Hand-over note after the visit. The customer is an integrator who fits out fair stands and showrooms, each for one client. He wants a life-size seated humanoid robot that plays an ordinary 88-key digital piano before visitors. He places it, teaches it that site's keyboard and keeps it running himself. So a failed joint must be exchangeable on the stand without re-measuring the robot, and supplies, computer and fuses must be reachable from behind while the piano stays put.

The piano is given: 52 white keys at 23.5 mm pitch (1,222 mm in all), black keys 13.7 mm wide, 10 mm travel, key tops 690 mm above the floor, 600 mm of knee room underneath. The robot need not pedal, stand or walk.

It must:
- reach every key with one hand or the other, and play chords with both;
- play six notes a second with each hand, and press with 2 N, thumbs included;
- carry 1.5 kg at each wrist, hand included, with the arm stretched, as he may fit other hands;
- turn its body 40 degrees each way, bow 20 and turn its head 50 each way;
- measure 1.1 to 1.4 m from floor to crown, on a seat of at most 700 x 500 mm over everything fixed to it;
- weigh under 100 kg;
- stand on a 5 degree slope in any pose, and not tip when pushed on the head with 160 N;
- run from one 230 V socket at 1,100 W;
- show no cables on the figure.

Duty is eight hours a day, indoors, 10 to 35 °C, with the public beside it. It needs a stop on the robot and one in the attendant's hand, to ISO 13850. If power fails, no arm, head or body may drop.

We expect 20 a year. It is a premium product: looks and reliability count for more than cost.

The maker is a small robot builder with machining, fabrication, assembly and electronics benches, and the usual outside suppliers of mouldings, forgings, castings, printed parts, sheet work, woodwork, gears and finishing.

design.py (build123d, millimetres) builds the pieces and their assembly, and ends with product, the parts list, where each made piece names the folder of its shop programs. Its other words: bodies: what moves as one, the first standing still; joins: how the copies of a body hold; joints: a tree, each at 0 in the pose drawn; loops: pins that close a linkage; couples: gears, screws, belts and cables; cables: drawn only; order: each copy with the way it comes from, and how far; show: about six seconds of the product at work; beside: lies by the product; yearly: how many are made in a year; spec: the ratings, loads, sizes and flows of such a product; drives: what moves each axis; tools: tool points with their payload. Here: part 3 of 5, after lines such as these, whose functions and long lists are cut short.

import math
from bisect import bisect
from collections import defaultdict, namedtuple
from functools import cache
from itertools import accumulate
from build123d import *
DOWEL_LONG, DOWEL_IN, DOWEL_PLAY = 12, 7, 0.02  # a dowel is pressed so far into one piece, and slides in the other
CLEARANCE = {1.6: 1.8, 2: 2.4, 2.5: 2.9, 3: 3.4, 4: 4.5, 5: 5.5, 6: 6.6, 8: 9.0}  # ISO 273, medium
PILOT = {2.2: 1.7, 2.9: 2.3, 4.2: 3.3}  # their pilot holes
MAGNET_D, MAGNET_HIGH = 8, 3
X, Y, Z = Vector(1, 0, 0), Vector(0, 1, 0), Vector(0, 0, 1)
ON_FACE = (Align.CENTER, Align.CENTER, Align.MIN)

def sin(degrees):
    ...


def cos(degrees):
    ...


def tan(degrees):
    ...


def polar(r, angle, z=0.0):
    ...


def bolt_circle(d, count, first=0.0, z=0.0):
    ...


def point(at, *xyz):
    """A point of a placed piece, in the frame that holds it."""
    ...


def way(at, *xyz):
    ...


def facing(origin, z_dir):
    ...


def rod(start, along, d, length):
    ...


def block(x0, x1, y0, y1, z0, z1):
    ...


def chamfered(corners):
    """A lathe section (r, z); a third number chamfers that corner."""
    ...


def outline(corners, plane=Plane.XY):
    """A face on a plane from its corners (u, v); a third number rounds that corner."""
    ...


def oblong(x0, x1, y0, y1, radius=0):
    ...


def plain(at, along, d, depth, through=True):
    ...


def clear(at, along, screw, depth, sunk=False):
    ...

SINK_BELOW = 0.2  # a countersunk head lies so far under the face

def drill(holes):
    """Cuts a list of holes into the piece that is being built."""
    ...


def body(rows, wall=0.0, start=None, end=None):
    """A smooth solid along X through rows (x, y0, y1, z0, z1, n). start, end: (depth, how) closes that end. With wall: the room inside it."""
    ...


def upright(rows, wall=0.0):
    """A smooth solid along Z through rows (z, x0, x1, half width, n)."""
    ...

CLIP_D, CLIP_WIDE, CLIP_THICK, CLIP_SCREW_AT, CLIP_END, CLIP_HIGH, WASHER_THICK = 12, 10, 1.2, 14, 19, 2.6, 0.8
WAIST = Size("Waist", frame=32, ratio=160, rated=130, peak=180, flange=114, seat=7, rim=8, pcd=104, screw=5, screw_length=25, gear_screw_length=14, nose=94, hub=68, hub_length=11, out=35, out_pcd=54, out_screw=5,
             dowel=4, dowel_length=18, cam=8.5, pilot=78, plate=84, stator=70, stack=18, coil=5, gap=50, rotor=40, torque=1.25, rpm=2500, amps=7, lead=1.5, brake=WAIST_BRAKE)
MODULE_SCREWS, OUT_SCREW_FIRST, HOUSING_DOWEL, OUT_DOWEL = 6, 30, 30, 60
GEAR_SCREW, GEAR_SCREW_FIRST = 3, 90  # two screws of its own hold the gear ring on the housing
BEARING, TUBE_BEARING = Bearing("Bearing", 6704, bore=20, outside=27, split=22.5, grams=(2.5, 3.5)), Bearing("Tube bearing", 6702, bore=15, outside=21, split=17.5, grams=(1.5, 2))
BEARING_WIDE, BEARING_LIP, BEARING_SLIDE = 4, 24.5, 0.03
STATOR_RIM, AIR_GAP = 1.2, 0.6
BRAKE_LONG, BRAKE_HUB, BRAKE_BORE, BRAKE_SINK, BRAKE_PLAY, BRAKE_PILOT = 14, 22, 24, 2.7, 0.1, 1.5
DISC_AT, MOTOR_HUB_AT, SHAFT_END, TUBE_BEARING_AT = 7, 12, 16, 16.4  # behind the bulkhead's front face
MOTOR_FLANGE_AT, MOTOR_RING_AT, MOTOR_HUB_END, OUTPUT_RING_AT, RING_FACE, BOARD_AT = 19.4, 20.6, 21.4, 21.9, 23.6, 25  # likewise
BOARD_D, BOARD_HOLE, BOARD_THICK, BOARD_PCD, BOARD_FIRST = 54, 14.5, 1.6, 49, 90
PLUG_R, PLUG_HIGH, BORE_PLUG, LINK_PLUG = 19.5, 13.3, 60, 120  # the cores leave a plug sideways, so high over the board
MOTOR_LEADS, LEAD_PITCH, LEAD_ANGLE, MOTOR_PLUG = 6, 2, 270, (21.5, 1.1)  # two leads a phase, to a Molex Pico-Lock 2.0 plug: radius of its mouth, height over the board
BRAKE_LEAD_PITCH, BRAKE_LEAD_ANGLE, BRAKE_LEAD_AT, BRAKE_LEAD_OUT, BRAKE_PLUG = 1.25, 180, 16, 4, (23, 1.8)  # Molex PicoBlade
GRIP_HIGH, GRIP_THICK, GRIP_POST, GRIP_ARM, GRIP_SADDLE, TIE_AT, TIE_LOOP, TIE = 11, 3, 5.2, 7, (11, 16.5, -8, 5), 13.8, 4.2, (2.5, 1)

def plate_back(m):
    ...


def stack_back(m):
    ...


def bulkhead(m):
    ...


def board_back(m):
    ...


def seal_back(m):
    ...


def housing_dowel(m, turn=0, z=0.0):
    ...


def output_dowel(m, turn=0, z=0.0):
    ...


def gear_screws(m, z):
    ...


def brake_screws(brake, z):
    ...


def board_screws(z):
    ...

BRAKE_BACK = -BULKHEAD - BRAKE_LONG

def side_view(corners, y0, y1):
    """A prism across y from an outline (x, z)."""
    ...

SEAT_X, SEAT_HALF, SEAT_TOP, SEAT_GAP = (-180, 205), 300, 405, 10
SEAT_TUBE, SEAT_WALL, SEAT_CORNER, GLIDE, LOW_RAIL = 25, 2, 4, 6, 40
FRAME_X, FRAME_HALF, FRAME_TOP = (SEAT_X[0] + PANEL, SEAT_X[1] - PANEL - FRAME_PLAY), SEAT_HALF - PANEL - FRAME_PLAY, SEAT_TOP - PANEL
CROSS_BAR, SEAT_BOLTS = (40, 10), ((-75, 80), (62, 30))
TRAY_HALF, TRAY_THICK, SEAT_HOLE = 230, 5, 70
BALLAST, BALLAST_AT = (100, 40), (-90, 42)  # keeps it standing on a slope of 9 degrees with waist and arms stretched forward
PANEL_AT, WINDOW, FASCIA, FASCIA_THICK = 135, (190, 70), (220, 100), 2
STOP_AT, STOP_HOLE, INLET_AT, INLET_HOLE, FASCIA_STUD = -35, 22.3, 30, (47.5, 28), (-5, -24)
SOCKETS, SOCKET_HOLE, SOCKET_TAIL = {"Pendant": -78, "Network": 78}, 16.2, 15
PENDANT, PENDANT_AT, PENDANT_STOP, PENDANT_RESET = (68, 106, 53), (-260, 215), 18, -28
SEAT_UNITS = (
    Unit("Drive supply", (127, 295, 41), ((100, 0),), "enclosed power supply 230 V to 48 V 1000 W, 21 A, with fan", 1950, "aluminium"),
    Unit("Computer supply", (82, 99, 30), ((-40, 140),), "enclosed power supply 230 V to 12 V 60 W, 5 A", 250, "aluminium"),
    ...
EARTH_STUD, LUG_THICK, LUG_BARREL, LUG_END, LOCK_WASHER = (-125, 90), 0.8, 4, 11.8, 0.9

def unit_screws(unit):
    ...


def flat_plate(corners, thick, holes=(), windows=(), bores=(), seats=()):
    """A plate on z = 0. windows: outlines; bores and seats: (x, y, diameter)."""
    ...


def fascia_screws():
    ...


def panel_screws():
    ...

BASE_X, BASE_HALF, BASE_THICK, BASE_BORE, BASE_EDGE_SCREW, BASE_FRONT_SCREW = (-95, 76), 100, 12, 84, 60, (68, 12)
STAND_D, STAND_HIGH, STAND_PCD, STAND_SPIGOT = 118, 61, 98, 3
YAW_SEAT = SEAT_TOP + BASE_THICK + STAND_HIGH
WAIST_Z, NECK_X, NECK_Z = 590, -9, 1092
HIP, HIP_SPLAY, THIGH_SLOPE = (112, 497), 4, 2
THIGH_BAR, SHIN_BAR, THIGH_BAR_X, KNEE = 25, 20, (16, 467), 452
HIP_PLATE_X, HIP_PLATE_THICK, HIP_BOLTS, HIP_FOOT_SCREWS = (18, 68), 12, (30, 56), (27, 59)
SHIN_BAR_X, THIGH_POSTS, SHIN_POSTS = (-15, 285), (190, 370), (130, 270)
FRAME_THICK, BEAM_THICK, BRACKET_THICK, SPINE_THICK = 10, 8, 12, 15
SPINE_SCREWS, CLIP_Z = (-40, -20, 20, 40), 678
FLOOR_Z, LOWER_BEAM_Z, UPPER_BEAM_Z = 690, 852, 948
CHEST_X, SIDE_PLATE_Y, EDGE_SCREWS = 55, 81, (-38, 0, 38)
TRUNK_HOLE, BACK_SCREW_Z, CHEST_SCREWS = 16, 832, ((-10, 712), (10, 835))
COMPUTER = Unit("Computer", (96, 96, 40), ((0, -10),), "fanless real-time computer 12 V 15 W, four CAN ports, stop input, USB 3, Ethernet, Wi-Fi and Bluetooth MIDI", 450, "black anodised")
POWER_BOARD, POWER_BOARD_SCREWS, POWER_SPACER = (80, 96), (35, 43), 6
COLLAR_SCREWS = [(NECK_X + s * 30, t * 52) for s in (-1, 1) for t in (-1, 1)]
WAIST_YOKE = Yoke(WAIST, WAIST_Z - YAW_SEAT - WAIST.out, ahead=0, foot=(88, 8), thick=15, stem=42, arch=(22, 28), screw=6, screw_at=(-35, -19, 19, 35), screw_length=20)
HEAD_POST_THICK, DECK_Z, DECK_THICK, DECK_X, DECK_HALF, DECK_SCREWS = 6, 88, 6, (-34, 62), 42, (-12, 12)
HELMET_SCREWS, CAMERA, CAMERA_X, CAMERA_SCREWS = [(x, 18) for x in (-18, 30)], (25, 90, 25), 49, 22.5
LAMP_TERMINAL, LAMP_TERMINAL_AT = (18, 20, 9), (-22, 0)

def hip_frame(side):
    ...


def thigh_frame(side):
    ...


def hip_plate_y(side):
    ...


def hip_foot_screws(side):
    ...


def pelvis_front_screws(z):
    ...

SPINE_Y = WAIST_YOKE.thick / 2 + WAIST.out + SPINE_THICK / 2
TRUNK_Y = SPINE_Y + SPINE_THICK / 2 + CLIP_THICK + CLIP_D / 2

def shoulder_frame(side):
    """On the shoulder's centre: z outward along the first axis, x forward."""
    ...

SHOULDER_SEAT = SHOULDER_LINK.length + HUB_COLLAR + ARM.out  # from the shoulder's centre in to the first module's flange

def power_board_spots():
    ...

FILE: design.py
@cache
def make_lamp_terminal():
    """Hangs under z = 0."""
    with BuildPart() as terminal:
        Box(*LAMP_TERMINAL, align=(Align.CENTER, Align.CENTER, Align.MAX))
        fillet(terminal.edges().filter_by(Axis.Z), 1)
    return terminal.part


@cache
def make_power_board():
    return flat_plate(oblong(-POWER_BOARD[0] / 2, POWER_BOARD[0] / 2, -POWER_BOARD[1] / 2, POWER_BOARD[1] / 2, 3), BOARD_THICK, bores=[(x, y, 3.2) for x, y in power_board_spots()])


# ---------------------------------------------------------------- shells
# Rows of upright bodies: z, back, front, half width, fullness.

SHELL_WALL, SHELL_SPLIT, SHELL_GAP = 3, -8, 0.5
POST_D, POST_FOOT = 11, 4
PELVIS_ROWS = ((406, -122, 92, 130, 2.8), (422, -140, 99, 150, 2.9), (445, -147, 101, 158, 2.9), (500, -141, 104, 154, 2.8), (545, -127, 112, 138, 2.6), (568, -113, 108, 119, 2.3), (580, -97, 97, 99, 2.05))
WAIST_HOLE, WAIST_LIP = 178, 6  # the pelvis's edge rolls into the hole with this radius
PELVIS_SCREWS = ((130, 447), (108, 538))
LUG_RIM, LUG_GUSSET, CHEST_RIB = 7, 30, 5  # the pelvis's front is screwed to the base plate by a lug, the chest to the side plates by four ribs
TORSO_ROWS = ((592, -81, 80, 83, 2.1), (625, -84, 79, 92, 2.4), (665, -90, 83, 110, 2.8), (730, -104, 99, 143, 3.1), (800, -116, 114, 178, 3.2), (870, -120, 122, 200, 3.2), (920, -115, 114, 204, 3.1),
              (950, -103, 99, 197, 2.9), (968, -90, 85, 187, 2.6), (990, -72, 63, 152, 2.4))
FLANK = ((98, 615), (110, 690), (140, 760), (177, 830), (185, 890), (186, 980))  # the flat sides, seen from the front: y, z
SHOULDER_BAND = ((-140, 925), (-100, 948), (-60, 961), (-20, 966), (20, 967), (55, 958), (85, 937), (110, 903), (140, 850))  # seen from the side: x, z
COLLAR_SIDE = ((104, 990), (130, 967))  # the flat sides that rise from the bands, seen from the front: y, z
BIB, NAPE = (934, ((152, 916), (120, 896), (60, 883)), 880), (957, ((100, 957),), 956)  # the collar's lower edges: height at its side, points y, z, height in the middle
SIDE_SEAM = ((SHELL_SPLIT, 84), (28, 200))  # between chest and back, seen from above; it runs through the arm holes' middle
ARM_HOLE, TORSO_SCREWS, TORSO_POSTS_MEET = 102, ((125, 815), (78, 645)), 20
BLADE_SCREW, COLLAR_LUG = (137, 948), (-66, -54)  # a screw over each shoulder blade draws the back to a lug under the collar
LINE = (1, 0.7)  # the side seam runs on over the collar as a groove: width and depth. Chest and back would not fit the printer with it
WAIST_RING = ((540, -63.5, 63.5, 63.5, 2), (550, -70.5, 70.5, 70.5, 2), (562, -76, 76, 76.5, 2), (581, -80.5, 80, 82, 2.05), (592, -81, 80, 83, 2.1))  # a ball about the waist's centre
RIM_FOOT, SKIRT = 562, (-64, 541)  # the back's skirt stays in the pelvis through the whole bow, so that no gap opens for a finger
NECK_ROWS = ((991.5, -70, 61, 100, 3.3), (997, -59, 45, 72, 2.8), (1006, -53, 35, 51, 2.3), (1022, -50, 31.5, 42, 2.05), (1050, -49, 31, 40, 2))
NECK_WALL, NECK_FOOT, NECK_PEG, COLLAR_HOLE, M3_WELL = 2, 1.5, 8, 76, 6.2
NECK_SCREWS, NECK_BOSS, NECK_SCREW_SEAT = (-63, 54), (7, 9), 2  # before and behind the neck: x
HEAD_MIDDLE = ((74, 1024), (84, 1059), (89, 1120), (87, 1175), (76, 1207), (46, 1225), (-5, 1231), (-58, 1226), (-86, 1211), (-94, 1170), (-89, 1115), (-74, 1070), (-48, 1045), (0, 1031), (46, 1023))
VISOR_EDGE = ((63, 1025), (69, 1061), (72, 1120), (70, 1170), (60, 1200), (35, 1215), (-8, 1220), (-56, 1216), (-81, 1204), (-89, 1166), (-84, 1114), (-70, 1072), (-46, 1048), (0, 1034), (40, 1025))
CHEEK_EDGE = ((43, 1050), (47, 1078), (48, 1120), (47, 1160), (40, 1184), (21, 1196), (-12, 1199), (-48, 1196), (-68, 1188), (-75, 1160), (-71, 1118), (-59, 1082), (-40, 1062), (-4, 1053), (26, 1049))
HEAD_CENTRE, HEAD_TAPER, VISOR_HALF, CHEEK_HALF = (-10, 1130), 0.14, 46, 73  # half widths at the centre's height
CHEEK_DOME = ((0.95, 0), (0.88, 2), (0.7, 3.8), (0.4, 5.2), (0.1, 5.9))  # it rises from a crease inside the cheek's edge: size, height
VISOR_SIDE = ((57, 990), (57, 1030), (30, 1100), (-20, 1195), (-110, 1212), (-110, 1260), (130, 1260), (130, 990))
NECK_OPENING, CHIN_RELIEF = (-72, 82, 44, 1076), ((44, 1076), (58, 1048), (68, 1035), (90, 1026))  # room for the whole nod
NAPE_ARCH = (1071, 55, -48)  # blunts the helmet's edge behind the neck: height of its crown, radius, x of its end
JAW_SLOT, JAW_SLOT_WIDE, JAW_FACING = ((61, 41, 1044), (53, 43, 1024)), 4, 45  # blunts its edge beside the chin: both ends, width, the way the wall looks there
HELMET_TAB, VISOR_GAP = 9, 0.3
HELMET_PORT = (50, 1196, 2.5)  # a small hole in each temple: x, z, diameter
LIGHT_AT, LIGHT, LIGHT_THICK, LIGHT_TURN = (8, 80.6, 1148), (31, 11), 3, 4
THIGH_ROWS = ((82, -66, 66, -64, 47, 4), (165, -65, 65, -63, 48, 4.6), (230, -64, 64, -57, 47, 4.8), (420, -62, 62, -56, 43, 4.8), (508, -61, 61, -56, 42, 4.2))
THIGH_FLAT = (62.5, 58)  # its flat sides lie so far from the middle at hip and knee
THIGH_ENDS = dict(start=(52, "y"), end=(42, "y"))
THIGH_SEAM, THIGH_SCREWS = -10, (135, 472)
SHIN_ANGLE = {-1: 67, 1: 96}  # down from the thigh; the knee bolt holds it
FOOT_DROP = {-1: 4, 1: 0}
SHIN_ROWS = ((0, -46, 46, -47, 47, 3.6), (90, -46, 46, -46, 46, 3.6), (250, -40, 40, -39, 39, 3.4), (330, -37, 37, -36, 36, 3.2), (452, -36, 36, -38, 38, 3))
SHIN_START = 41  # the edge that lies against the knee is cut blunt
SHIN_END, SHIN_LAP, ANKLE = 330, 12, 440
FOOT_ROWS = ((-52, -42, 42, -42, 26, 3), (10, -43, 43, -42, 26, 3.2), (85, -45, 45, -42, 8, 3.2), (168, -43, 43, -42, 6, 3))
FOOT_ENDS = dict(start=(30, "dome"), end=(42, "dome"))
BIG = 400


def posts(inside, spots, x0, x1):
    """Screw posts along x, grown into the wall of a shell."""
    return [piece for y, z in spots for piece in (rod((x0, y, z), X, POST_D, x1 - x0) & inside).solids()]


def screw_wells(spots, foot, screw_hole, head):
    """Holes from behind through posts that end at x = foot."""
    return [hole for y, z in spots for hole in (plain((foot, y, z), -X, screw_hole, POST_FOOT), plain((foot - POST_FOOT, y, z), -X, head, 200))]


def both(spots):
    return [(s * y, z) for y, z in spots for s in (-1, 1)]


def half_shell(shell, front):
    return shell.split(Plane.YZ.offset(SHELL_SPLIT), Keep.TOP if front else Keep.BOTTOM)


@cache
def pelvis_shell():
    """Its lower edge ends in a level ledge, one wall thick."""
    foot, top, room = PELVIS_ROWS[0][0], PELVIS_ROWS[-1][0], upright(PELVIS_ROWS, SHELL_WALL)
    with BuildPart() as shell:
        add(upright(PELVIS_ROWS))
        add(room & block(-BIG, BIG, -BIG, BIG, foot + SHELL_WALL, top - SHELL_WALL), mode=Mode.SUBTRACT)
        extrude(room.faces().sort_by(Axis.Z)[0], 2 * SHELL_WALL, dir=Z, mode=Mode.SUBTRACT)
        add(rod((0, 0, top - WAIST_LIP - 1), Z, WAIST_HOLE + WAIST_LIP + 2, WAIST_LIP))
        r, flare = WAIST_HOLE / 2, WAIST_HOLE / 2 + WAIST_LIP + 1
        revolve(outline([(0, top - 20), (r, top - 20), (r, top + 0.5, WAIST_LIP), (flare, top + 0.5), (flare, top + 5), (0, top + 5)], Plane.XZ), Axis.Z, mode=Mode.SUBTRACT)
    return shell.part


@cache
def make_pelvis_front():
    spots = both(PELVIS_SCREWS)
    with BuildPart() as shell:
        add(half_shell(pelvis_shell(), True))
        add(posts(upright(PELVIS_ROWS, SHELL_WALL / 2), spots, SHELL_SPLIT, 200))
        for side in (-1, 1):  # bays for the thighs, open downward
            bay = side_view([(78, -110), (200, -110), (200, 52), (78, 52, 55)], -65, 65)
            add([thigh_frame(side) * bay, thigh_frame(side) * block(40, 90, -side * 47, side * 1, -110, 20)], mode=Mode.SUBTRACT)
        drill([plain((SHELL_SPLIT, y, z), X, PILOT[2.9], 12, False) for y, z in spots])
        tip, half, base = BASE_FRONT_SCREW[0] - LUG_RIM, BASE_FRONT_SCREW[1] + LUG_RIM, SEAT_TOP + BASE_THICK
        gusset = side_view([(tip, base + POST_FOOT), (110, base + POST_FOOT), (110, base + LUG_GUSSET)], -SHELL_WALL / 2, SHELL_WALL / 2)
        add((block(tip, 110, -half, half, base, base + POST_FOOT) + gusset) & upright(PELVIS_ROWS, SHELL_WALL / 2))
        drill([clear(p, Z, 4, POST_FOOT) for p in pelvis_front_screws(base)])
    return shell.part


@cache
def make_pelvis_back():
    spots, low, inside = both(PELVIS_SCREWS), both([(BASE_EDGE_SCREW, SEAT_TOP + BASE_THICK / 2)]), upright(PELVIS_ROWS, SHELL_WALL / 2)
    with BuildPart() as shell:
        add(half_shell(pelvis_shell(), False))
        add(posts(inside, spots, -200, SHELL_SPLIT) + posts(inside, low, -200, BASE_X[0]))
        drill(screw_wells(spots, SHELL_SPLIT, 3.3, 6.5) + screw_wells(low, BASE_X[0], CLEARANCE[4], 7.6))
    return shell.part


def collar_side(z, out=0.0):
    """A point (y, z) on the collar's flat side, or so far outside it."""
    (y0, z0), (y1, z1) = COLLAR_SIDE
    lean = (y1 - y0) / (z0 - z1)
    return y0 + lean * (z0 - z) + out * math.hypot(1, lean), z


def over_shoulders(wall):
    """The room above the shoulders' bands, beside the collar."""
    with BuildPart() as room:
        with BuildSketch(Plane.XZ):
            with BuildLine():
                band = Spline(*[(x * (1 - wall / 150), z - wall) for x, z in SHOULDER_BAND])
                Polyline(band @ 1, ((band @ 1).X, 1000), ((band @ 0).X, 1000), band @ 0)
            make_face()
        extrude(amount=250, both=True)
        side = [collar_side(z, -wall) for z in (800, 1010)]
        extrude(outline(side + [(-y, z) for y, z in side[::-1]], Plane.YZ), BIG, both=True, mode=Mode.SUBTRACT)
    return room.part

@cache
def torso_skin(wall=0.0):
    with BuildPart() as skin:
        add(upright(TORSO_ROWS, wall))
        for s in (-1, 1):
            with BuildSketch(Plane.YZ):
                with BuildLine():
                    flank = Spline(*[(s * (y - 1.1 * wall), z) for y, z in FLANK])
                    Polyline(flank @ 1, (s * BIG, FLANK[-1][1]), (s * BIG, FLANK[0][1]), flank @ 0)
                make_face()
            extrude(amount=BIG, both=True, mode=Mode.SUBTRACT)
        add(over_shoulders(wall), mode=Mode.SUBTRACT)
    return skin.part


@cache
def torso_shell():
    top = TORSO_ROWS[-1][0]
    with BuildPart() as shell:
        add(torso_skin())
        add(torso_skin(SHELL_WALL).split(Plane.XY.offset(top - SHELL_WALL), Keep.BOTTOM), mode=Mode.SUBTRACT)
        add([shoulder_frame(s) * rod((0, 0, -SHOULDER_SEAT), Z, ARM_HOLE, SHOULDER_SEAT) for s in (-1, 1)], mode=Mode.SUBTRACT)
    return shell.part


def before_side_seam(shift=0.0):
    left = [(x + shift, y) for x, y in SIDE_SEAM] + [(BIG, SIDE_SEAM[1][1])]
    return Solid.extrude(outline(left + [(x, -y) for x, y in left[::-1]], Plane.XY.offset(RIM_FOOT)), Z * 500)


def collar_region(edge, out):
    """Runs straight along x, so that chest and back draw off the collar."""
    start, points, middle = edge
    left, top = [collar_side(start - out, out), *((y, z - out) for y, z in points)], collar_side(1000, out)
    with BuildPart() as region:
        with BuildSketch(Plane.YZ):
            with BuildLine():
                seam = Spline(*left, (0, middle - out), *[(-y, z) for y, z in left[::-1]])
                Polyline(seam @ 1, (-top[0], top[1]), top, seam @ 0)
            make_face()
        extrude(amount=BIG / 2, both=True)
    return region.part


@cache
def make_chest():
    spots, inside = both(TORSO_SCREWS), upright(TORSO_ROWS, SHELL_WALL / 2)
    with BuildPart() as shell:
        add(torso_shell() & before_side_seam())
        add(collar_region(BIB, 2 * SHELL_GAP), mode=Mode.SUBTRACT)
        add(posts(inside, spots, TORSO_POSTS_MEET, 200))
        drill([plain((TORSO_POSTS_MEET, y, z), X, PILOT[2.9], 12, False) for y, z in spots])
        for s in (-1, 1):
            for x, y, z in chest_screws(s):
                rib = chamfered([(x - LUG_RIM, y, 2), (200, y), (200, y + s * CHEST_RIB), (x - LUG_RIM, y + s * CHEST_RIB)])
                add(Solid.extrude(outline(rib, Plane.XY.offset(z - LUG_RIM)), Z * 2 * LUG_RIM) & inside)
            drill([clear(p, Y * s, 4, CHEST_RIB) for p in chest_screws(s)])
    return shell.part


def chest_screws(side, out=0.0):
    return [(x, side * (SIDE_PLATE_Y + FRAME_THICK / 2 + out), z) for x, z in CHEST_SCREWS]


@cache
def make_back():
    spots, high, blades, inside = both(TORSO_SCREWS), both([(SIDE_PLATE_Y, BACK_SCREW_Z)]), both([BLADE_SCREW]), torso_skin(SHELL_WALL / 2)
    with BuildPart() as shell:
        add(torso_shell() - before_side_seam())
        add(collar_region(NAPE, 2 * SHELL_GAP), mode=Mode.SUBTRACT)
        add(posts(inside, spots, -200, TORSO_POSTS_MEET) + posts(inside, high, -200, -CHEST_X) + posts(inside, blades, -200, COLLAR_LUG[0]))
        drill(screw_wells(spots, TORSO_POSTS_MEET, 3.3, 6.5) + screw_wells(high, -CHEST_X, CLEARANCE[4], 7.6) + screw_wells(blades, COLLAR_LUG[0], 3.3, 6))
    return shell.part


@cache
def make_collar():
    """The raised yoke between the shoulders, and the bib over the chest."""
    top, beam, inside = TORSO_ROWS[-1][0], UPPER_BEAM_Z + BEAM_THICK, torso_skin(SHELL_WALL / 2)
    with BuildPart() as shell:
        add(torso_shell())
        add(half_shell(collar_region(BIB, SHELL_GAP), True) + half_shell(collar_region(NAPE, SHELL_GAP), False), mode=Mode.INTERSECT)
        add(before_side_seam(-LINE[0] / 2) - before_side_seam(LINE[0] / 2) - torso_skin(LINE[1]), mode=Mode.SUBTRACT)
        y, z = BLADE_SCREW
        lug = [(y - POST_D / 2, z - POST_D / 2), (y + POST_D / 2, z - POST_D / 2), (y + POST_D / 2, z + POST_D / 2), collar_side(top - 15, -SHELL_WALL / 3)]
        add([Solid.extrude(outline([(s * y, z) for y, z in lug], Plane.YZ.offset(COLLAR_LUG[0])), X * (COLLAR_LUG[1] - COLLAR_LUG[0])) & inside for s in (-1, 1)])
        drill([plain((COLLAR_LUG[0], y, z), X, PILOT[2.9], COLLAR_LUG[1] - COLLAR_LUG[0]) for y, z in both([BLADE_SCREW])])
        add([rod((x, y, beam), Z, POST_D, top - 1 - beam) for x, y in COLLAR_SCREWS] + [rod((x, 0, top), -Z, *NECK_BOSS) for x in NECK_SCREWS])
        add(rod((NECK_X, 0, top - 10), Z, COLLAR_HOLE, 20), mode=Mode.SUBTRACT)
        drill([hole for x, y in COLLAR_SCREWS for hole in (clear((x, y, beam), Z, 3, POST_FOOT), plain((x, y, beam + POST_FOOT), Z, M3_WELL, 50))])
        drill([plain((x, 0, top), -Z, PILOT[2.2], NECK_BOSS[1]) for x in NECK_SCREWS])
    return shell.part


@cache
def make_waist_ring(front):
    """The rounded lower rim of the torso, bonded under chest or back."""
    with BuildPart() as rim:
        add(upright(WAIST_RING))
        add(upright(WAIST_RING, SHELL_WALL), mode=Mode.SUBTRACT)
        add(side_view([(100, RIM_FOOT), (SHELL_SPLIT, RIM_FOOT), SKIRT, (-100, SKIRT[1]), (-100, 500), (100, 500)], -100, 100), mode=Mode.SUBTRACT)
        split(bisect_by=Plane.YZ.offset(SHELL_SPLIT), keep=Keep.TOP if front else Keep.BOTTOM)
    return rim.part


@cache
def make_neck_cover():
    """Screwed to the collar under the head; its pegs stand in the wells of the collar's screws."""
    top = TORSO_ROWS[-1][0]
    with BuildPart() as cover:
        add(upright(NECK_ROWS))
        add(upright(NECK_ROWS, NECK_WALL), mode=Mode.SUBTRACT)
        extrude(cover.faces().sort_by(Axis.Z)[0], NECK_FOOT, dir=-Z)
        add([rod((x, y, top - NECK_PEG), Z, M3_WELL - 0.6, NECK_PEG + NECK_FOOT + 1) for x, y in COLLAR_SCREWS])
        add([rod((x, y, top + NECK_FOOT + 1), Z, M3_WELL - 0.6, 30) & upright(NECK_ROWS, NECK_WALL / 2) for x, y in COLLAR_SCREWS])
        add([rod((x, 0, top), Z, NECK_BOSS[0], NECK_SCREW_SEAT) for x in NECK_SCREWS])
        add([rod((x, 0, top + NECK_SCREW_SEAT), Z, NECK_BOSS[0], 30) & upright(NECK_ROWS, NECK_WALL / 4) for x in NECK_SCREWS])
        drill([hole for x in NECK_SCREWS for hole in (plain((x, 0, top), Z, 2.6, NECK_SCREW_SEAT), plain((x, 0, top + NECK_SCREW_SEAT), Z, 4.8, 20))])
    return cover.part


def cheek_plane(half, side=1):
    """A plane beside the head that leans out toward the crown."""
    return Plane(origin=(0, side * half, HEAD_CENTRE[1]), x_dir=X, z_dir=(0, side, -HEAD_TAPER))


def head_section(corners, half, side, wall, shrink=1.0):
    cx, cz = HEAD_CENTRE
    spots = []
    for before, here, after in zip(corners[-1:] + corners[:-1], corners, corners[1:] + corners[:1]):
        along = (Vector(*after) - Vector(*before)).normalized()
        x, z = cx + (here[0] - wall * along.Y - cx) * shrink, cz + (here[1] + wall * along.X - cz) * shrink
        spots.append(Vector(x, side * (half + HEAD_TAPER * (z - cz)), z))
    return Wire([Edge.make_spline(spots, periodic=True, parameters=list(range(len(spots) + 1)))])


@cache
def head_skin(wall=0.0):
    """A crowned band from cheek to cheek, and a shallow dome on each cheek."""
    band = [head_section(corners, half - inset * wall, side, wall * share) for corners, half, side, inset, share in
            ((CHEEK_EDGE, CHEEK_HALF, -1, 0.9, 0.5), (VISOR_EDGE, VISOR_HALF, -1, 0.5, 0.9), (HEAD_MIDDLE, 0, 0, 0, 1), (VISOR_EDGE, VISOR_HALF, 1, 0.5, 0.9), (CHEEK_EDGE, CHEEK_HALF, 1, 0.9, 0.5))]
    with BuildPart() as skin:
        add(Solid.make_loft(band))
        for side in (-1, 1):
            add(Solid.make_loft([head_section(CHEEK_EDGE, CHEEK_HALF - 0.9 * wall + high, side, wall * 0.5, size) for size, high in CHEEK_DOME]))
    return skin.part


@cache
def head_shell():
    back, front, half, top = NECK_OPENING
    with BuildPart() as shell:
        add(head_skin())
        add(head_skin(SHELL_WALL), mode=Mode.SUBTRACT)
        opening = Solid.extrude(outline(oblong(back, front, -half, half, 36), Plane.XY.offset(top)), Z * -100)
        add(opening & side_view([(-100, top), *CHIN_RELIEF, (90, top - 90), (-100, top - 90)], -60, 60), mode=Mode.SUBTRACT)
    return shell.part


def visor_region(gap=0.0):
    with BuildPart() as region:
        add(side_view([(x - gap, z - gap) for x, z in VISOR_SIDE], -100, 100))
        for side in (-1, 1):
            split(bisect_by=cheek_plane(VISOR_HALF + 0.5 + gap, side), keep=Keep.BOTTOM)
    return region.part


def visor_magnets():
    return [Vector(NECK_X + x, 0, NECK_Z + DECK_Z + DECK_THICK) for x, _ in HELMET_SCREWS]


@cache
def make_visor():
    """Lies between the helmet's halves. Two magnets in posts under its crown draw it to two in the deck."""
    with BuildPart() as visor:
        add(head_shell())
        add(visor_region(), mode=Mode.INTERSECT)
        add([rod(p, Z, MAGNET_D + 4, 60) & head_skin(SHELL_WALL / 2) for p in visor_magnets()])
        add([rod(p, Z, MAGNET_D + 0.3, MAGNET_HIGH) for p in visor_magnets()], mode=Mode.SUBTRACT)
    return visor.part


def light_frame(side):
    """On the lit mark's face, z outward, x upward."""
    out = Vector(sin(LIGHT_TURN), side * cos(LIGHT_TURN), 0.05 - HEAD_TAPER).normalized()
    return Plane(origin=(LIGHT_AT[0], side * LIGHT_AT[1], LIGHT_AT[2]), x_dir=Z - out * out.Z, z_dir=out).location


@cache
def make_light_guide(play=0.0, thick=LIGHT_THICK):
    with BuildPart() as guide:
        with BuildSketch():
            RectangleRounded(LIGHT[0] + play, LIGHT[1] + play, 3 + play / 2)
        extrude(amount=thick)
    return guide.part


@cache
def make_light_strip():
    with BuildPart() as strip:
        Box(LIGHT[0] - 6, LIGHT[1] - 3, 2, align=ON_FACE)
    return strip.part


@cache
def make_helmet(side):
    deck, (crown, arch, end) = NECK_Z + DECK_Z + DECK_THICK, NAPE_ARCH
    with BuildPart() as helmet:
        add(head_shell())
        add([visor_region(VISOR_GAP), block(-BIG, BIG, 0, -BIG, 900, 1300)], mode=Mode.SUBTRACT)
        add(rod((end, 0, crown - arch), -X, 2 * arch, arch), mode=Mode.SUBTRACT)
        jaw = Plane(origin=JAW_SLOT[0], x_dir=Z, z_dir=polar(1, JAW_FACING))
        with BuildSketch(jaw):
            SlotArc(Edge.make_line(*[tuple(jaw.to_local_coords(Vector(p)))[:2] for p in JAW_SLOT]), JAW_SLOT_WIDE)
        extrude(amount=2 * SHELL_WALL, both=True, mode=Mode.SUBTRACT)
        add([block(NECK_X + x - 7, NECK_X + x + 7, y - 7, 100, deck, deck + HELMET_TAB) & head_skin(SHELL_WALL / 2) for x, y in HELMET_SCREWS])
        add([light_frame(1) * Pos(0, 0, -8) * make_light_guide(0.4, 12), rod((HELMET_PORT[0], VISOR_HALF, HELMET_PORT[1]), Y, HELMET_PORT[2], 50)], mode=Mode.SUBTRACT)
        drill([hole for x, y in HELMET_SCREWS for hole in (clear((NECK_X + x, y, deck), Z, 3, POST_FOOT), plain((NECK_X + x, y, deck + POST_FOOT), Z, M3_WELL, HELMET_TAB - POST_FOOT))])
        if side < 0:
            mirror(about=Plane.XZ, mode=Mode.REPLACE)
    return helmet.part


@cache
def thigh_skin(wall=0.0):
    left = [(THIGH_ROWS[0][0] - 1, THIGH_FLAT[0] - wall), (THIGH_ROWS[-1][0] + 1, THIGH_FLAT[1] - wall)]
    with BuildPart() as skin:
        add(body(THIGH_ROWS, wall, **THIGH_ENDS))
        extrude(outline(left + [(x, -y) for x, y in left[::-1]]), 100, both=True, mode=Mode.INTERSECT)
    return skin.part


@cache
def thigh_shell():
    """Alike for both sides but for the way of the bar."""
    with BuildPart() as shell:
        add(thigh_skin())
        add(thigh_skin(SHELL_WALL), mode=Mode.SUBTRACT)
    return shell.part


THIGH_BAR_Y = (SHIN_BAR + THIGH_BAR) / 2
THIGH_TAB_Y, THIGH_TAB_DROP = 52, 9  # the upper half's tabs end so far from the middle, and take screws so far under the seam


AS_PRINTED = Rot(0, 45, 0)


def as_printed(shell):
    """A thigh's half lies across the diagonal of the printer's room."""
    with BuildPart() as piece:
        add(shell.transform_shape(Matrix(AS_PRINTED.wrapped.Transformation())))
    return piece.part


def thigh_bar_way(side):
    half = THIGH_BAR / 2 + 1.5
    return block(50, 130, -side * THIGH_BAR_Y - half, -side * THIGH_BAR_Y + half, -half, half)


def thigh_tab(x, s):
    return block(x - 6, x + 6, s * (THIGH_TAB_Y - 8), s * THIGH_TAB_Y, THIGH_SEAM - THIGH_TAB_DROP - 5, THIGH_SEAM + 12)


@cache
def make_thigh_top(side):
    with BuildPart() as shell:
        add(thigh_shell().split(Plane.XY.offset(THIGH_SEAM)))
        for x, s in thigh_screws(side):
            add([thigh_tab(x, s), block(x - 6, x + 6, s * (THIGH_TAB_Y - 1), s * 70, THIGH_SEAM + 1, THIGH_SEAM + 12) & thigh_skin(SHELL_WALL / 2)])
        add(thigh_bar_way(side), mode=Mode.SUBTRACT)
        drill([plain((x, s * THIGH_TAB_Y, THIGH_SEAM - THIGH_TAB_DROP), Y * -s, PILOT[2.9], 8) for x, s in thigh_screws(side)])
    return as_printed(shell.part)


def thigh_screws(side):
    return [(x, s) for x in THIGH_SCREWS for s in (-1, 1)]


THIGH_SCREW_SEAT = 2  # wall under the heads of the side screws


@cache
def make_thigh_bottom(side):
    inside, under, z = thigh_skin(SHELL_WALL / 2), -THIGH_BAR / 2, THIGH_SEAM - THIGH_TAB_DROP
    with BuildPart() as shell:
        add(thigh_shell().split(Plane.XY.offset(THIGH_SEAM), Keep.BOTTOM))
        add([rod((x, -side * THIGH_BAR_Y, under), -Z, POST_D + 3, 60) & inside for x in THIGH_POSTS])
        add([rod((x, s * THIGH_TAB_Y, z), Y * s, POST_D, 20) & inside for x, s in thigh_screws(side)])
        add([thigh_bar_way(side), block(KNEE - 26, KNEE + 40, -SHIN_BAR / 2 - 1.5, SHIN_BAR / 2 + 1.5, -80, -20)], mode=Mode.SUBTRACT)
        drill([hole for x in THIGH_POSTS for hole in (clear((x, -side * THIGH_BAR_Y, under), -Z, 4, POST_FOOT), plain((x, -side * THIGH_BAR_Y, under - POST_FOOT), -Z, 7.6, 60))])
        drill([hole for x, s in thigh_screws(side) for hole in (plain((x, s * THIGH_TAB_Y, z), Y * s, 3.3, THIGH_SCREW_SEAT), plain((x, s * (THIGH_TAB_Y + THIGH_SCREW_SEAT), z), Y * s, 6.2, 20))])
    return as_printed(shell.part)


def knee(side):
    """The shin's frame in the thigh's."""
    return Pos(KNEE, 0, 0) * Rot(0, SHIN_ANGLE[side], 0)


def ankle(side):
    """The foot's frame in the shin's."""
    return Pos(ANKLE, 0, 0) * Rot(0, FOOT_DROP[side] - SHIN_ANGLE[side] - THIGH_SLOPE, 0)


@cache
def make_shin(side):
    under = -SHIN_BAR / 2
    with BuildPart() as shell:
        add(body(SHIN_ROWS))
        add(body(SHIN_ROWS, SHELL_WALL), mode=Mode.SUBTRACT)
        split(bisect_by=Plane.YZ.offset(SHIN_START))
        split(bisect_by=Plane.YZ.offset(SHIN_END), keep=Keep.BOTTOM)
        add(knee(side).inverse() * side_view([(300, -57.5), (THIGH_ROWS[-1][0] + 1, -57.5, 42), (THIGH_ROWS[-1][0] + 1, -13), (600, -13), (600, 80), (300, 80)], -70, 70), mode=Mode.SUBTRACT)
        add([rod((x, 0, under), -Z, POST_D + 3, 60) & body(SHIN_ROWS, SHELL_WALL / 2) for x in SHIN_POSTS])
        drill([hole for x in SHIN_POSTS for hole in (clear((x, 0, under), -Z, 4, POST_FOOT), plain((x, 0, under - POST_FOOT), -Z, 7.6, 60))])
    return shell.part


@cache
def make_foot(side):
    """Foot and ankle in the shin's frame; a sleeve is bonded into the shin."""
    cut = Plane.YZ.offset(SHIN_END)
    with BuildPart() as shell:
        add([body(SHIN_ROWS).split(cut), ankle(side) * body(FOOT_ROWS, **FOOT_ENDS)])
        add(body(SHIN_ROWS, SHELL_WALL + 0.3) & block(SHIN_END - SHIN_LAP, SHIN_END, -60, 60, -60, 60))
        add(body(SHIN_ROWS, SHELL_WALL + 2) & block(0, ANKLE, -60, 60, -60, 60), mode=Mode.SUBTRACT)
        add(ankle(side) * body(FOOT_ROWS, SHELL_WALL, **FOOT_ENDS), mode=Mode.SUBTRACT)
    return shell.part


# ---------------------------------------------------------------- layout: where each copy stands, on which body, and in which order

PLACES, BODIES = defaultdict(list), defaultdict(list, seat=[])
ORDER, JOINS, JOINTS, LOOPS, COUPLES, DRIVES, TOOLS, CABLES = [], [], [], [], [], [], [], []
BEND = 3.03  # a cable's bend radius over its diameter
ARM_CABLE, TRUNK_CABLE, SIGNAL_CABLE, USB_CABLE, LAMP_CABLE, HAND_PAIR = 4, 6, 2.8, 3, 3.2, 1.2
EARTH_LEAD, CORE, SEAT_CABLE = 2.4, 0.8, 4
PAIR = {"red plastic": -1, "black plastic": 1}
WORLD = Location()


def xyz(vector):
    return [round(v, 7) for v in vector]


def frame(origin, x_dir, z_dir):
    return Plane(origin=Vector(origin), x_dir=Vector(x_dir), z_dir=Vector(z_dir)).location


def place(kind, at, body):
    PLACES[kind].append(at)
    BODIES[body].append(f"{kind}-{len(PLACES[kind])}")
    return BODIES[body][-1]


def step(steps, copies, comes_from, travel):
    steps.append({"put": list(copies), "from": xyz(comes_from), "travel": travel})


def put(steps, kind, at, body, comes_from, travel=60, join=None):
    """One copy in a step of its own. join: (how, the copies that it is joined to)."""
    copy = place(kind, at, body)
    if steps:
        step(steps, [copy], comes_from, travel)
    else:
        steps.append({"put": [copy]})
    JOINS.extend([copy, other, join[0]] for other in (join or ())[1:])
    return copy


def put_group(steps, name, group, comes_from, travel):
    steps.append({"group": name, "steps": group})
    step(steps, [f"@{name}"], comes_from, travel)


def fasten(steps, style, d, length, at, spots, head, body, well=3):
    """Screws whose heads bear on spots of the frame at, and look along head."""
    below = Vector(head) * SINK_BELOW * (style == "Sunk")
    kind = f"Tapping screw {d}x{length}" if style == "Tapping" else f"{style} screw M{d}x{length}"
    step(steps, [place(kind, at * facing(Vector(p) - below, head), body) for p in spots], way(at, head), length + well)


def put_dowels(steps, d, at, spots, along, body, tight_in, length=DOWEL_LONG):
    """Pressed into spots on a face that looks along; all stand out equally far."""
    pins = [place(f"Dowel {d}x{length}", at * facing(Vector(p) - along * (DOWEL_IN + length - DOWEL_LONG), along), body) for p in spots]
    step(steps, pins, way(at, along), length)
    JOINS.extend([pin, tight_in, "press"] for pin in pins)


def joint(name, on, moves, at, axis, limits=None, kind="hinge"):
    JOINTS.append({"name": name, "type": kind, "on": on, "moves": moves, "at": xyz(at), "axis": xyz(axis), **({"range": list(limits)} if limits else {})})


def cable(d, finish, *runs):
    """A cable along straight lines with rounded corners. Each run: a body, a frame and points in it."""
    corners = [(body, point(at, p)) for body, at, *points in runs for p in points]
    ways = [(b[1] - a[1]).normalized() for a, b in zip(corners, corners[1:])]
    through = [(*corners[0], ways[0])]
    for (body, p), u, v in zip(corners[1:], ways, ways[1:]):
        turn = u.get_angle(v)
        if turn < 0.5:
            through.append((body, p, u))
            continue
        inward, parts = (v - u * u.dot(v)).normalized(), math.ceil(turn / 31)
        start = p - u * (BEND * d * tan(turn / 2))
        through += [(body, start + (u * sin(a) + inward * (1 - cos(a))) * (BEND * d), u * cos(a) + inward * sin(a)) for a in (turn * k / parts for k in range(parts + 1))]
    through.append((*corners[-1], ways[-1]))
    kept = [a for k, (a, b) in enumerate(zip(through, through[1:])) if k == 0 or (a[1] - b[1]).length > 0.5] + through[-1:]
    CABLES.append({"d": d, "finish": finish, "through": [[body, xyz(p), xyz(u)] for body, p, u in kept]})


def plug(m, angle):
    """Where the cable leaves a plug on a module's board."""
    return polar(PLUG_R, angle, board_back(m) - PLUG_HIGH)


def bore_loop(m, aside=0.0):
    """From the bore plug over the grip and round into the cable tube; aside, where it shares the tube."""
    return [plug(m, BORE_PLUG), polar(aside, BORE_PLUG, board_back(m) - PLUG_HIGH), polar(aside, BORE_PLUG, board_back(m))]


def build_module(steps, name, m, at, output, parent, child, limits, speed, housing_moves=False):
    """A joint module, built aside and bolted on. at: the housing's frame; output: the output's, on the same origin."""
    fixed, turning, rotor = (child, parent, f"{name} rotor") if housing_moves else (parent, child, f"{name} rotor")
    front, wall, parts = way(at, Z), at * Pos(0, 0, bulkhead(m)), []
    spindle, reducer, motor_code, output_code = [], [], [], []

    def put_bearing(group, bearing, z, inner, outer, comes_from):
        rings = place(f"{bearing.name} inner ring", at * Pos(0, 0, z), inner), place(f"{bearing.name} outer ring", at * Pos(0, 0, z), outer)
        step(group, rings, comes_from, 30)
        return rings

    housing = put(parts, f"{m.name} motor housing", at, fixed, front)
    put_dowels(parts, m.dowel, at, [housing_dowel(m)], -Z, fixed, housing, m.dowel_length)
    stator = put(parts, f"{m.name} stator", at, fixed, front, join=("glue", housing))
    shaft = put(spindle, f"{m.name} rotor shaft", at, rotor, front)
    magnets = put(spindle, f"{m.name} rotor", at, rotor, front, join=("glue", shaft))
    rear, fore = put_bearing(spindle, BEARING, bulkhead(m) - BEARING_WIDE, rotor, fixed, -front), put_bearing(spindle, BEARING, plate_back(m), rotor, fixed, front)
    put_group(parts, f"{name} spindle", spindle, front, 90)
    JOINS.extend([[rear[0], shaft, "press"], [fore[0], shaft, "press"], [rear[1], housing, "glue"]])
    put(parts, f"{m.name} front plate", at * Pos(0, 0, plate_back(m)), fixed, front, 30, ("glue", fore[1], housing))
    cam = put(parts, f"{m.name} wave generator", at, rotor, front, 30, ("glue", shaft))
    reducer.append({"put": [place(f"{m.name} gear ring", at, fixed), cup := place(f"{m.name} flexspline", output, turning)]})
    put(reducer, "Shaft seal", output * Pos(0, 0, seal_back(m)), turning, -front, 25, ("press", cup))
    put_dowels(reducer, m.dowel, output, [output_dowel(m, z=m.out)], Z, turning, cup)
    put_group(parts, f"{name} reducer", reducer, front, 40)
    fasten(parts, "Cap", GEAR_SCREW, m.gear_screw_length, at, gear_screws(m, m.seat + m.rim), Z, fixed)
    brake = place(m.brake.name, wall, fixed), place(f"{m.brake.name} disc", wall, rotor)
    step(parts, brake, -front, 30)
    JOINS.append([brake[1], shaft, "glue"])
    fasten(parts, "Cap", 2.5, 16, wall, brake_screws(m.brake, BRAKE_BACK + BRAKE_SINK), -Z, fixed)
    motor_hub = put(motor_code, "Motor encoder hub", wall, rotor, front, join=("glue", shaft))
    put(motor_code, "Motor encoder ring", wall, rotor, -front, 10, ("glue", motor_hub))
    JOINS.append([put_bearing(motor_code, TUBE_BEARING, bulkhead(m) - TUBE_BEARING_AT - BEARING_WIDE, turning, rotor, -front)[1], motor_hub, "glue"])
    put_group(parts, f"{name} motor encoder", motor_code, -front, 25)
    tube = put(parts, f"{m.name} cable tube", output, turning, front, 110, ("glue", cup))
    output_hub = put(output_code, "Output encoder hub", wall, turning, front, join=("glue", tube))
    put(output_code, "Output encoder ring", wall, turning, -front, 10, ("glue", output_hub))
    put_group(parts, f"{name} output encoder", output_code, -front, 20)
    if m is WAIST:
        step(parts, [place("Standoff", wall * facing(p, -Z), fixed) for p in board_screws(BRAKE_BACK)], -front, 15)
    put(parts, "Drive board", wall * Pos(0, 0, -BOARD_AT) * Rot(180, 0, 0), fixed, -front, 15)
    (first, *others), back = board_screws(board_back(m)), at * frame(Z * board_back(m), polar(1, BORE_PLUG), -Z)
    fasten(parts, "Cap", 2, 5, at, others, -Z, fixed)
    grip = put(parts, "Cable grip", back, fixed, -front, 15)
    fasten(parts, "Cap", 2, 16, at, [first - Z * GRIP_HIGH], -Z, fixed)
    parts.append({"put": [tie := place("Cable tie", back, fixed)], "in_place": "tied"})
    JOINS.append([tie, grip, "tie"])
    put_group(steps, f"{name} module", parts, front, 70)
    fasten(steps, "Cap", m.screw, m.screw_length, at, bolt_circle(m.pcd, MODULE_SCREWS, z=m.seat + m.rim), Z, fixed)

    joint(name, parent, child, at.position, -front if housing_moves else front, limits)
    joint(rotor, fixed, rotor, at.position, front)
    COUPLES.append({"follows": rotor, "drive": name, "ratio": -m.ratio, "between": [cam, cup], "unit": True})
    DRIVES.append({"joint": name, "by": [stator, magnets], "rated": m.rated, "peak": m.peak, "speed": speed, "brake": True})
    wire_module(m, at, fixed)


def wire_module(m, at, body):
    """The leads of motor and brake run outside the housing, and round the board's rim into their plugs."""
    winding, start, lane, (mouth, high) = m.stator / 2 - STATOR_RIM - 1.5, stack_back(m) - m.coil + 0.5, (m.stator + m.lead) / 2 + 0.1, MOTOR_PLUG
    for k in range(MOTOR_LEADS):
        y = (k - (MOTOR_LEADS - 1) / 2) * LEAD_PITCH
        x = math.sqrt(winding**2 - y**2)
        cable(m.lead, "black plastic", (body, at * Rot(0, 0, LEAD_ANGLE), (x, y, start), (lane, y, start + x - lane), *[(r, y, board_back(m) - high) for r in (lane, mouth)]))
    rim, start, (mouth, high) = m.brake.d / 2, bulkhead(m) - BRAKE_LEAD_AT, BRAKE_PLUG
    corners = (rim, start), (rim + BRAKE_LEAD_OUT, start), (rim + BRAKE_LEAD_OUT, board_back(m) - high), (mouth, board_back(m) - high)
    for finish, s in PAIR.items():
        cable(CORE, finish, (body, at * Rot(0, 0, BRAKE_LEAD_ANGLE), *[(r, s * BRAKE_LEAD_PITCH / 2, z) for r, z in corners]))


def fasten_output(steps, m, output, thick, length, body):
    fasten(steps, "Cap", m.out_screw, length, output, bolt_circle(m.out_pcd, MODULE_SCREWS, OUT_SCREW_FIRST, m.out + thick), Z, body, 20)


# ---- seat

TRAY_TOP = LOW_RAIL + SEAT_TUBE + TRAY_THICK
FASCIA_AT = frame((SEAT_X[0] - FASCIA_THICK, 0, PANEL_AT), -Y, -X)


def build_seat():
    rim, mid = SEAT_TUBE / 2, sum(SEAT_X) / 2
    xs, ys, legs, rails = (FRAME_X[0] + rim, FRAME_X[1] - rim), (rim - FRAME_HALF, FRAME_HALF - rim), {}, {}
    for i, x in enumerate(xs):
        for j, y in enumerate(ys):
            legs[i, j] = put(ORDER, "Seat leg", frame((x, y, GLIDE), Z, X * (2 * i - 1)), "seat", Z)
    step(ORDER, glides := [place("Glide", Pos(x, y, 0), "seat") for x in xs for y in ys], -Z, 25)
    JOINS.extend([glide, leg, "press"] for glide, leg in zip(glides, legs.values()))
    for z in (LOW_RAIL + rim, FRAME_TOP - rim):
        rails["long"] = [put(ORDER, "Seat long rail", frame((x, ys[0] + rim, z), Y, Z), "seat", X * (2 * i - 1), 40, ("weld", legs[i, 0], legs[i, 1])) for i, x in enumerate(xs)]
        rails["short"] = [put(ORDER, "Seat short rail", frame((xs[0] + rim, y, z), X, Z), "seat", Y * (2 * j - 1), 40, ("weld", legs[0, j], legs[1, j])) for j, y in enumerate(ys)]
        if z < TRAY_TOP:
            put(ORDER, "Ballast", frame((BALLAST_AT[0], ys[0] + rim, BALLAST_AT[1]), Y, Z), "seat", Z, 60, ("weld", *rails["short"]))
            put(ORDER, "Tray", Pos(0, 0, TRAY_TOP - TRAY_THICK), "seat", Z, 400, ("weld", *rails["long"]))
    for x, _ in SEAT_BOLTS:
        put(ORDER, "Cross bar", frame((x, ys[0] + rim, FRAME_TOP - CROSS_BAR[1] / 2), Y, Z), "seat", Z, 40, ("weld", *rails["short"]))
    for unit, at in [(unit, Pos(*spot, TRAY_TOP)) for unit in SEAT_UNITS for spot in unit.at]:
        put(ORDER, unit.name, at, "seat", Z, 120)
        fasten(ORDER, "Cap", 4, 8, at, unit_screws(unit), Z, "seat")
    earth = Pos(*EARTH_STUD, TRAY_TOP) * Rot(0, 0, -90)
    put(ORDER, "Earth lug", earth, "seat", Z, 20)
    put(ORDER, "Lock washer", earth * Pos(0, 0, LUG_THICK), "seat", Z, 20)
    fasten(ORDER, "Cap", 4, 8, earth, [(0, 0, LUG_THICK + LOCK_WASHER)], Z, "seat")

    hood = []
    top = put(hood, "Seat top", Pos(0, 0, FRAME_TOP), "seat", Z)
    front = put(hood, "Seat front", frame((SEAT_X[1], 0, SEAT_GAP), -Y, -X), "seat", X, 30, ("glue", top))
    for s in (-1, 1):
        put(hood, "Seat side", frame((mid, s * SEAT_HALF, SEAT_GAP), X * s, Y * -s), "seat", Y * s, 30, ("glue", top, front))
    put_group(ORDER, "hood", hood, Z, 420)
    step(ORDER, [place("Bolt sleeve", Pos(x, s * y, FRAME_TOP), "seat") for x, y in SEAT_BOLTS for s in (-1, 1)], Z, 20)

    back = frame((SEAT_X[0], 0, SEAT_GAP), Y, X)
    put(ORDER, "Seat back", back, "seat", -X, 30)
    fasten(ORDER, "Tapping", 4.2, 19, back, [(x, y, 0) for x, y in panel_screws()], -Z, "seat")

    panel, face = [], FASCIA_AT
    plate = put(panel, "Fascia", face * Pos(0, 0, -FASCIA_THICK), "seat", -X)
    put(panel, "Stop button", face * Pos(STOP_AT, 0, 0), "seat", -X, 20)
    put(panel, "Stop contacts", face * Pos(STOP_AT, 0, 0), "seat", X, 20)
    put(panel, "Mains inlet", face * Pos(INLET_AT, 0, 0), "seat", -X, 40, ("snap", plate))
    for name, x in SOCKETS.items():
        put(panel, f"{name} socket", face * Pos(x, 0, 0), "seat", -X, 25)
        put(panel, "Socket nut", face * Pos(x, 0, -FASCIA_THICK), "seat", X, 20)
    fasten(panel, "Cap", 4, 8, face, [(*FASCIA_STUD, 0)], Z, "seat")
    for kind, under in (("Earth lug", 0), ("Lock washer", LUG_THICK), ("Nut M4", LUG_THICK + LOCK_WASHER)):
        put(panel, kind, face * frame((*FASCIA_STUD, -FASCIA_THICK - under), Y, -Z), "seat", X, 10)
    put_group(ORDER, "fascia", panel, -X, 60)
    fasten(ORDER, "Tapping", 2.9, 13, face, [(x, y, 0) for x, y in fascia_screws()], Z, "seat")

def put_pendant():
    parts, top = [], Pos(*PENDANT_AT, PENDANT[2])
    put(parts, "Pendant", Pos(*PENDANT_AT, 0), "seat", Z)
    put(parts, "Pendant stop button", top * Pos(0, PENDANT_STOP, 0), "seat", Z, 20)
    put(parts, "Reset button", top * Pos(0, PENDANT_RESET, 0), "seat", Z, 20)
    put_group(ORDER, "pendant", parts, Z, 100)
    socket, gland = point(FASCIA_AT, SOCKETS["Pendant"], 0, -5), Vector(*PENDANT_AT, PENDANT[2] / 2) - Y * PENDANT[1] / 2
    cable(TRUNK_CABLE, "yellow plastic", ("seat", WORLD, socket, (gland.X, socket.Y, socket.Z), (gland.X, socket.Y, gland.Z), gland))  # 5 m long, and drawn short


def terminal(name, x, y, copy=0, up=0.0):
    """A terminal on top of a unit in the seat, or the point over it at a height above the tray."""
    unit = next(u for u in SEAT_UNITS if u.name == name)
    return Vector(*unit.at[copy], TRAY_TOP) + Vector(x, y, up or unit.size[2])


def wire_seat():
    def link(d, finish, a, b, up):
        cable(d, finish, ("seat", WORLD, terminal(*a), terminal(*a, up=up), terminal(*b, up=up), terminal(*b)))

    def to_relay(start, x, rise):
        over = terminal("Safety relay", x, 0, up=start.Z + rise - TRAY_TOP)
        cable(SEAT_CABLE, "yellow plastic", ("seat", WORLD, start, start + X * 20, start + X * 20 + Z * rise, over, terminal("Safety relay", x, 0)))

    def from_fascia(d, finish, x, y, deep, run, end):
        start = point(FASCIA_AT, x, y, -deep)
        cable(d, finish, ("seat", WORLD, start, start + X * run, Vector(end.X, end.Y, start.Z), end))

    from_fascia(SEAT_CABLE, "black rubber", INLET_AT - 12, 5, 24, 20, terminal("Drive supply", -40, -40))
    from_fascia(SEAT_CABLE, "black rubber", INLET_AT - 18, -5, 24, 60, terminal("Computer supply", -25, -35))
    earth, lug = point(FASCIA_AT, INLET_AT - 5, -8, -24), Vector(*EARTH_STUD, TRAY_TOP + LUG_BARREL / 2) - Y * LUG_END
    cable(EARTH_LEAD, "green plastic", ("seat", WORLD, earth, (lug.X, earth.Y, earth.Z), (lug.X, lug.Y - 25, earth.Z), lug - Y * 25, lug))
    (x, y), under = FASCIA_STUD, -FASCIA_THICK - LUG_BARREL / 2
    cable(EARTH_LEAD, "green plastic", ("seat", FASCIA_AT, (x, y + LUG_END, under), (x, 12, under), (x, 12, -40), (INLET_AT - 2, 10, -40), (INLET_AT - 2, 10, -24)))
    to_relay(point(FASCIA_AT, STOP_AT, 12, -44), -30, 75)
    to_relay(point(FASCIA_AT, SOCKETS["Pendant"], 0, -SOCKET_TAIL), -43, 100)
    link(TRUNK_CABLE, "red plastic", ("Drive supply", 30, -130), ("Circuit breaker", 28, 0), 95)
    link(TRUNK_CABLE, "red plastic", ("Circuit breaker", -28, 0), ("Contactor", 25, -10), 100)
    link(TRUNK_CABLE, "red plastic", ("Contactor", -25, 10), ("Contactor", 15, 10, 1), 100)
    link(TRUNK_CABLE, "red plastic", ("Contactor", -25, -10, 1), ("Inrush limiter", -20, 0), 100)
    link(TRUNK_CABLE, "red plastic", ("Inrush limiter", 15, 0), ("Braking resistor", -20, -10), 115)
    link(SEAT_CABLE, "grey plastic", ("Safety relay", 10, 0), ("Contactor", 5, -15), 108)
    link(SEAT_CABLE, "grey plastic", ("Safety relay", -10, 0), ("Contactor", 0, -10, 1), 128)
    link(SEAT_CABLE, "grey plastic", ("Computer supply", 25, -35), ("Safety relay", 42, 0), 140)


# ---- pelvis, legs, waist and torso

YAW = Pos(0, 0, YAW_SEAT)
PITCH_AT = frame((0, WAIST_YOKE.thick / 2, WAIST_Z), -X, Y)
POWER_TOP = LOWER_BEAM_Z + BEAM_THICK + POWER_SPACER + BOARD_THICK
POWER_PLUGS = {"trunk": (0, 30), "waist": (22, 33), "left": (-22, 33), "right": (22, -33), "neck": (-19, -25), "control": (-7, 42)}
FEED_PLUG_HIGH, COMPUTER_PORT = 16, 20
TRUNK_ASIDE, BUS_ASIDE, SIGNAL_ASIDE, NECK_ASIDE = 2.95, 2.4, (4.45, 0.6), 2  # how the cables lie in a tube that they share


def build_pelvis_frame():
    base, at = [], Pos(0, 0, SEAT_TOP)
    put(base, "Base plate", at, "seat", Z)
    put(base, "Waist stand", at * Pos(0, 0, BASE_THICK), "seat", Z, 20)
    fasten(base, "Sunk", 6, 25, at, bolt_circle(STAND_PCD, 4, 45), -Z, "seat")
    for side in (-1, 1):
        put(base, "Hip plate", hip_frame(side) * frame((0, hip_plate_y(side) + HIP_PLATE_THICK / 2, 0), X, -Y), "seat", Z, 20)
        fasten(base, "Sunk", 6, 25, WORLD, hip_foot_screws(side), -Z, "seat")
    put_group(ORDER, "pelvis frame", base, Z, 30)
    fasten(ORDER, "Cap", 8, 35, at, [(x, s * y, BASE_THICK) for x, y in SEAT_BOLTS for s in (-1, 1)], Z, "seat")


def build_leg(name, side):
    leg, thigh, tube_y = [], thigh_frame(side), -side * THIGH_BAR_Y
    shin, down, out, mine = thigh * knee(side), way(thigh, -Z), way(thigh, Y * side), name.capitalize()
    put(leg, "Thigh bar", thigh * Pos(THIGH_BAR_X[0], tube_y, 0), "seat", Z)
    put(leg, f"{mine} thigh bottom", thigh * AS_PRINTED.inverse(), "seat", down, 80)
    fasten(leg, "Cap", 4, 10, thigh, [(x, tube_y, -THIGH_BAR / 2 - POST_FOOT) for x in THIGH_POSTS], -Z, "seat")
    put(leg, "Shin bar", shin * Pos(SHIN_BAR_X[0], 0, 0), "seat", way(shin, X), 100)
    fasten(leg, "Cap", 8, 60, thigh, [(KNEE, tube_y - side * THIGH_BAR / 2, 0)], Y * -side, "seat")
    put(leg, "Lock nut M8", thigh * facing((KNEE, side * SHIN_BAR / 2, 0), Y * side), "seat", out, 18)
    put(leg, f"{mine} thigh top", thigh * AS_PRINTED.inverse(), "seat", -down, 60)
    for s in (-1, 1):
        fasten(leg, "Tapping", 2.9, 9.5, thigh, [(x, s * (THIGH_TAB_Y + THIGH_SCREW_SEAT), THIGH_SEAM - THIGH_TAB_DROP) for x in THIGH_SCREWS], Y * s, "seat")
    shell = put(leg, f"{mine} shin", shin, "seat", way(shin, X), 320)
    fasten(leg, "Cap", 4, 10, shin, [(x, 0, -SHIN_BAR / 2 - POST_FOOT) for x in SHIN_POSTS], -Z, "seat")
    put(leg, f"{mine} foot", shin, "seat", way(shin, X), 30, ("glue", shell))
    put_group(ORDER, f"{name} leg", leg, out, 120)
    fasten(ORDER, "Cap", 8, 35, thigh, [(x, -side * SHIN_BAR / 2, 0) for x in HIP_BOLTS], Y * side, "seat")


def power_plug(name, high=PLUG_HIGH):
    return Vector(*POWER_PLUGS[name], POWER_TOP + high)


def build_yoke(body, yoke, yaw, screw_length):
    parts, foot = [], yaw * Pos(0, 0, yoke.module.out)
    put(parts, f"{body.capitalize()} yoke foot", foot, body, Z)
    put(parts, f"{body.capitalize()} yoke", foot * frame((0, -yoke.thick / 2, 0), -X, Y), body, Z, 20)
    fasten(parts, "Sunk", yoke.screw, yoke.screw_length, foot, [(x, 0, 0) for x in yoke.screw_at], -Z, body)
    put_group(ORDER, f"{body} yoke", parts, Z, 30)
    fasten_output(ORDER, yoke.module, yaw, yoke.foot[1], screw_length, body)


def build_waist():
    m, output = WAIST, frame(PITCH_AT.position, Z, Y)
    build_module(ORDER, "waist yaw", m, YAW, YAW, "seat", "waist", (-45, 45), 90)
    build_yoke("waist", WAIST_YOKE, YAW, 16)
    build_module(ORDER, "waist pitch", m, PITCH_AT, output, "waist", "torso", (-10, 25), 60)
    put(ORDER, "Spine", frame((0, SPINE_Y + SPINE_THICK / 2, WAIST_Z), X, -Y), "torso", Y, 30)
    fasten_output(ORDER, m, output, SPINE_THICK, 25, "torso")
    clip = frame((0, SPINE_Y + SPINE_THICK / 2, CLIP_Z), X, Y)
    put(ORDER, "Cable clip", clip, "torso", Y, 20)
    put(ORDER, "Washer M4", clip * Pos(CLIP_SCREW_AT, 0, CLIP_HIGH), "torso", Y, 20)
    fasten(ORDER, "Cap", 4, 10, clip, [(CLIP_SCREW_AT, 0, CLIP_HIGH + WASHER_THICK)], Z, "torso")
    put(ORDER, "Pelvis front", WORLD, "seat", Z, 300)
    fasten(ORDER, "Cap", 4, 12, WORLD, pelvis_front_screws(SEAT_TOP + BASE_THICK + POST_FOOT), Z, "seat")


def through_waist(x, aside):
    """Up the yaw tube, out of the yoke's arch, round into the pitch tube and up the spine."""
    arch, level = YAW_SEAT + WAIST.out + WAIST_YOKE.arch[1] - 10, WAIST_Z + aside
    return [("seat", WORLD, (x, aside, SEAT_TOP - 70), (x, aside, YAW_SEAT)), ("waist", WORLD, (x, aside, arch), (x, -TRUNK_Y, arch), (x, -TRUNK_Y, level), (x, 0, level)),
            ("torso", WORLD, (x, TRUNK_Y - aside, level), (x, TRUNK_Y - aside, CLIP_Z))]


def wire_waist():
    m, (x, y) = WAIST, SIGNAL_ASIDE
    feed, end, over = terminal("Braking resistor", 20, 0), power_plug("trunk", FEED_PLUG_HIGH), BEND * TRUNK_CABLE + 1
    cable(TRUNK_CABLE, "black rubber", ("seat", WORLD, feed, feed + Z * 160), *through_waist(0, -TRUNK_ASIDE), ("torso", WORLD, (0, TRUNK_Y + TRUNK_ASIDE, end.Z + over), end + Z * over, end))
    feed, end, over = terminal("Safety relay", 28, 0), power_plug("control", FEED_PLUG_HIGH), BEND * SIGNAL_CABLE + 1
    cable(SIGNAL_CABLE, "yellow plastic", ("seat", WORLD, feed, feed + Z * 80, (-30, y, SEAT_TOP - 110)), *through_waist(-x, y), ("torso", WORLD, (-x, TRUNK_Y - y, end.Z + over), end + Z * over, end))
    feed, port = point(FASCIA_AT, SOCKETS["Network"], 0, -SOCKET_TAIL), FLOOR_Z + BEAM_THICK + COMPUTER_PORT
    cable(SIGNAL_CABLE, "blue plastic", ("seat", WORLD, feed, feed + X * 12, feed + X * 12 + Z * 125, (30, -30, SEAT_TOP - 120)), *through_waist(x, y),
          ("torso", WORLD, (x, TRUNK_Y - y, port), (x, COMPUTER.at[0][1] + COMPUTER.size[1] / 2, port)))

    (x, y, _), start, arch = polar(BUS_ASIDE, BORE_PLUG), power_plug("waist"), YAW_SEAT + m.out + WAIST_YOKE.arch[1] - 5
    cable(ARM_CABLE, "grey plastic", ("torso", WORLD, start, (-x, TRUNK_Y - y, start.Z), (-x, TRUNK_Y - y, WAIST_Z + y)), ("waist", PITCH_AT, *bore_loop(m, BUS_ASIDE)[::-1]))
    start = point(PITCH_AT, plug(m, LINK_PLUG))
    cable(ARM_CABLE, "grey plastic", ("waist", WORLD, start, (28, start.Y, WAIST_Z), (24, start.Y, arch), (x, -24, arch), (x, y, arch)), ("seat", YAW, (x, y, 0), *bore_loop(m, BUS_ASIDE)[::-1]))
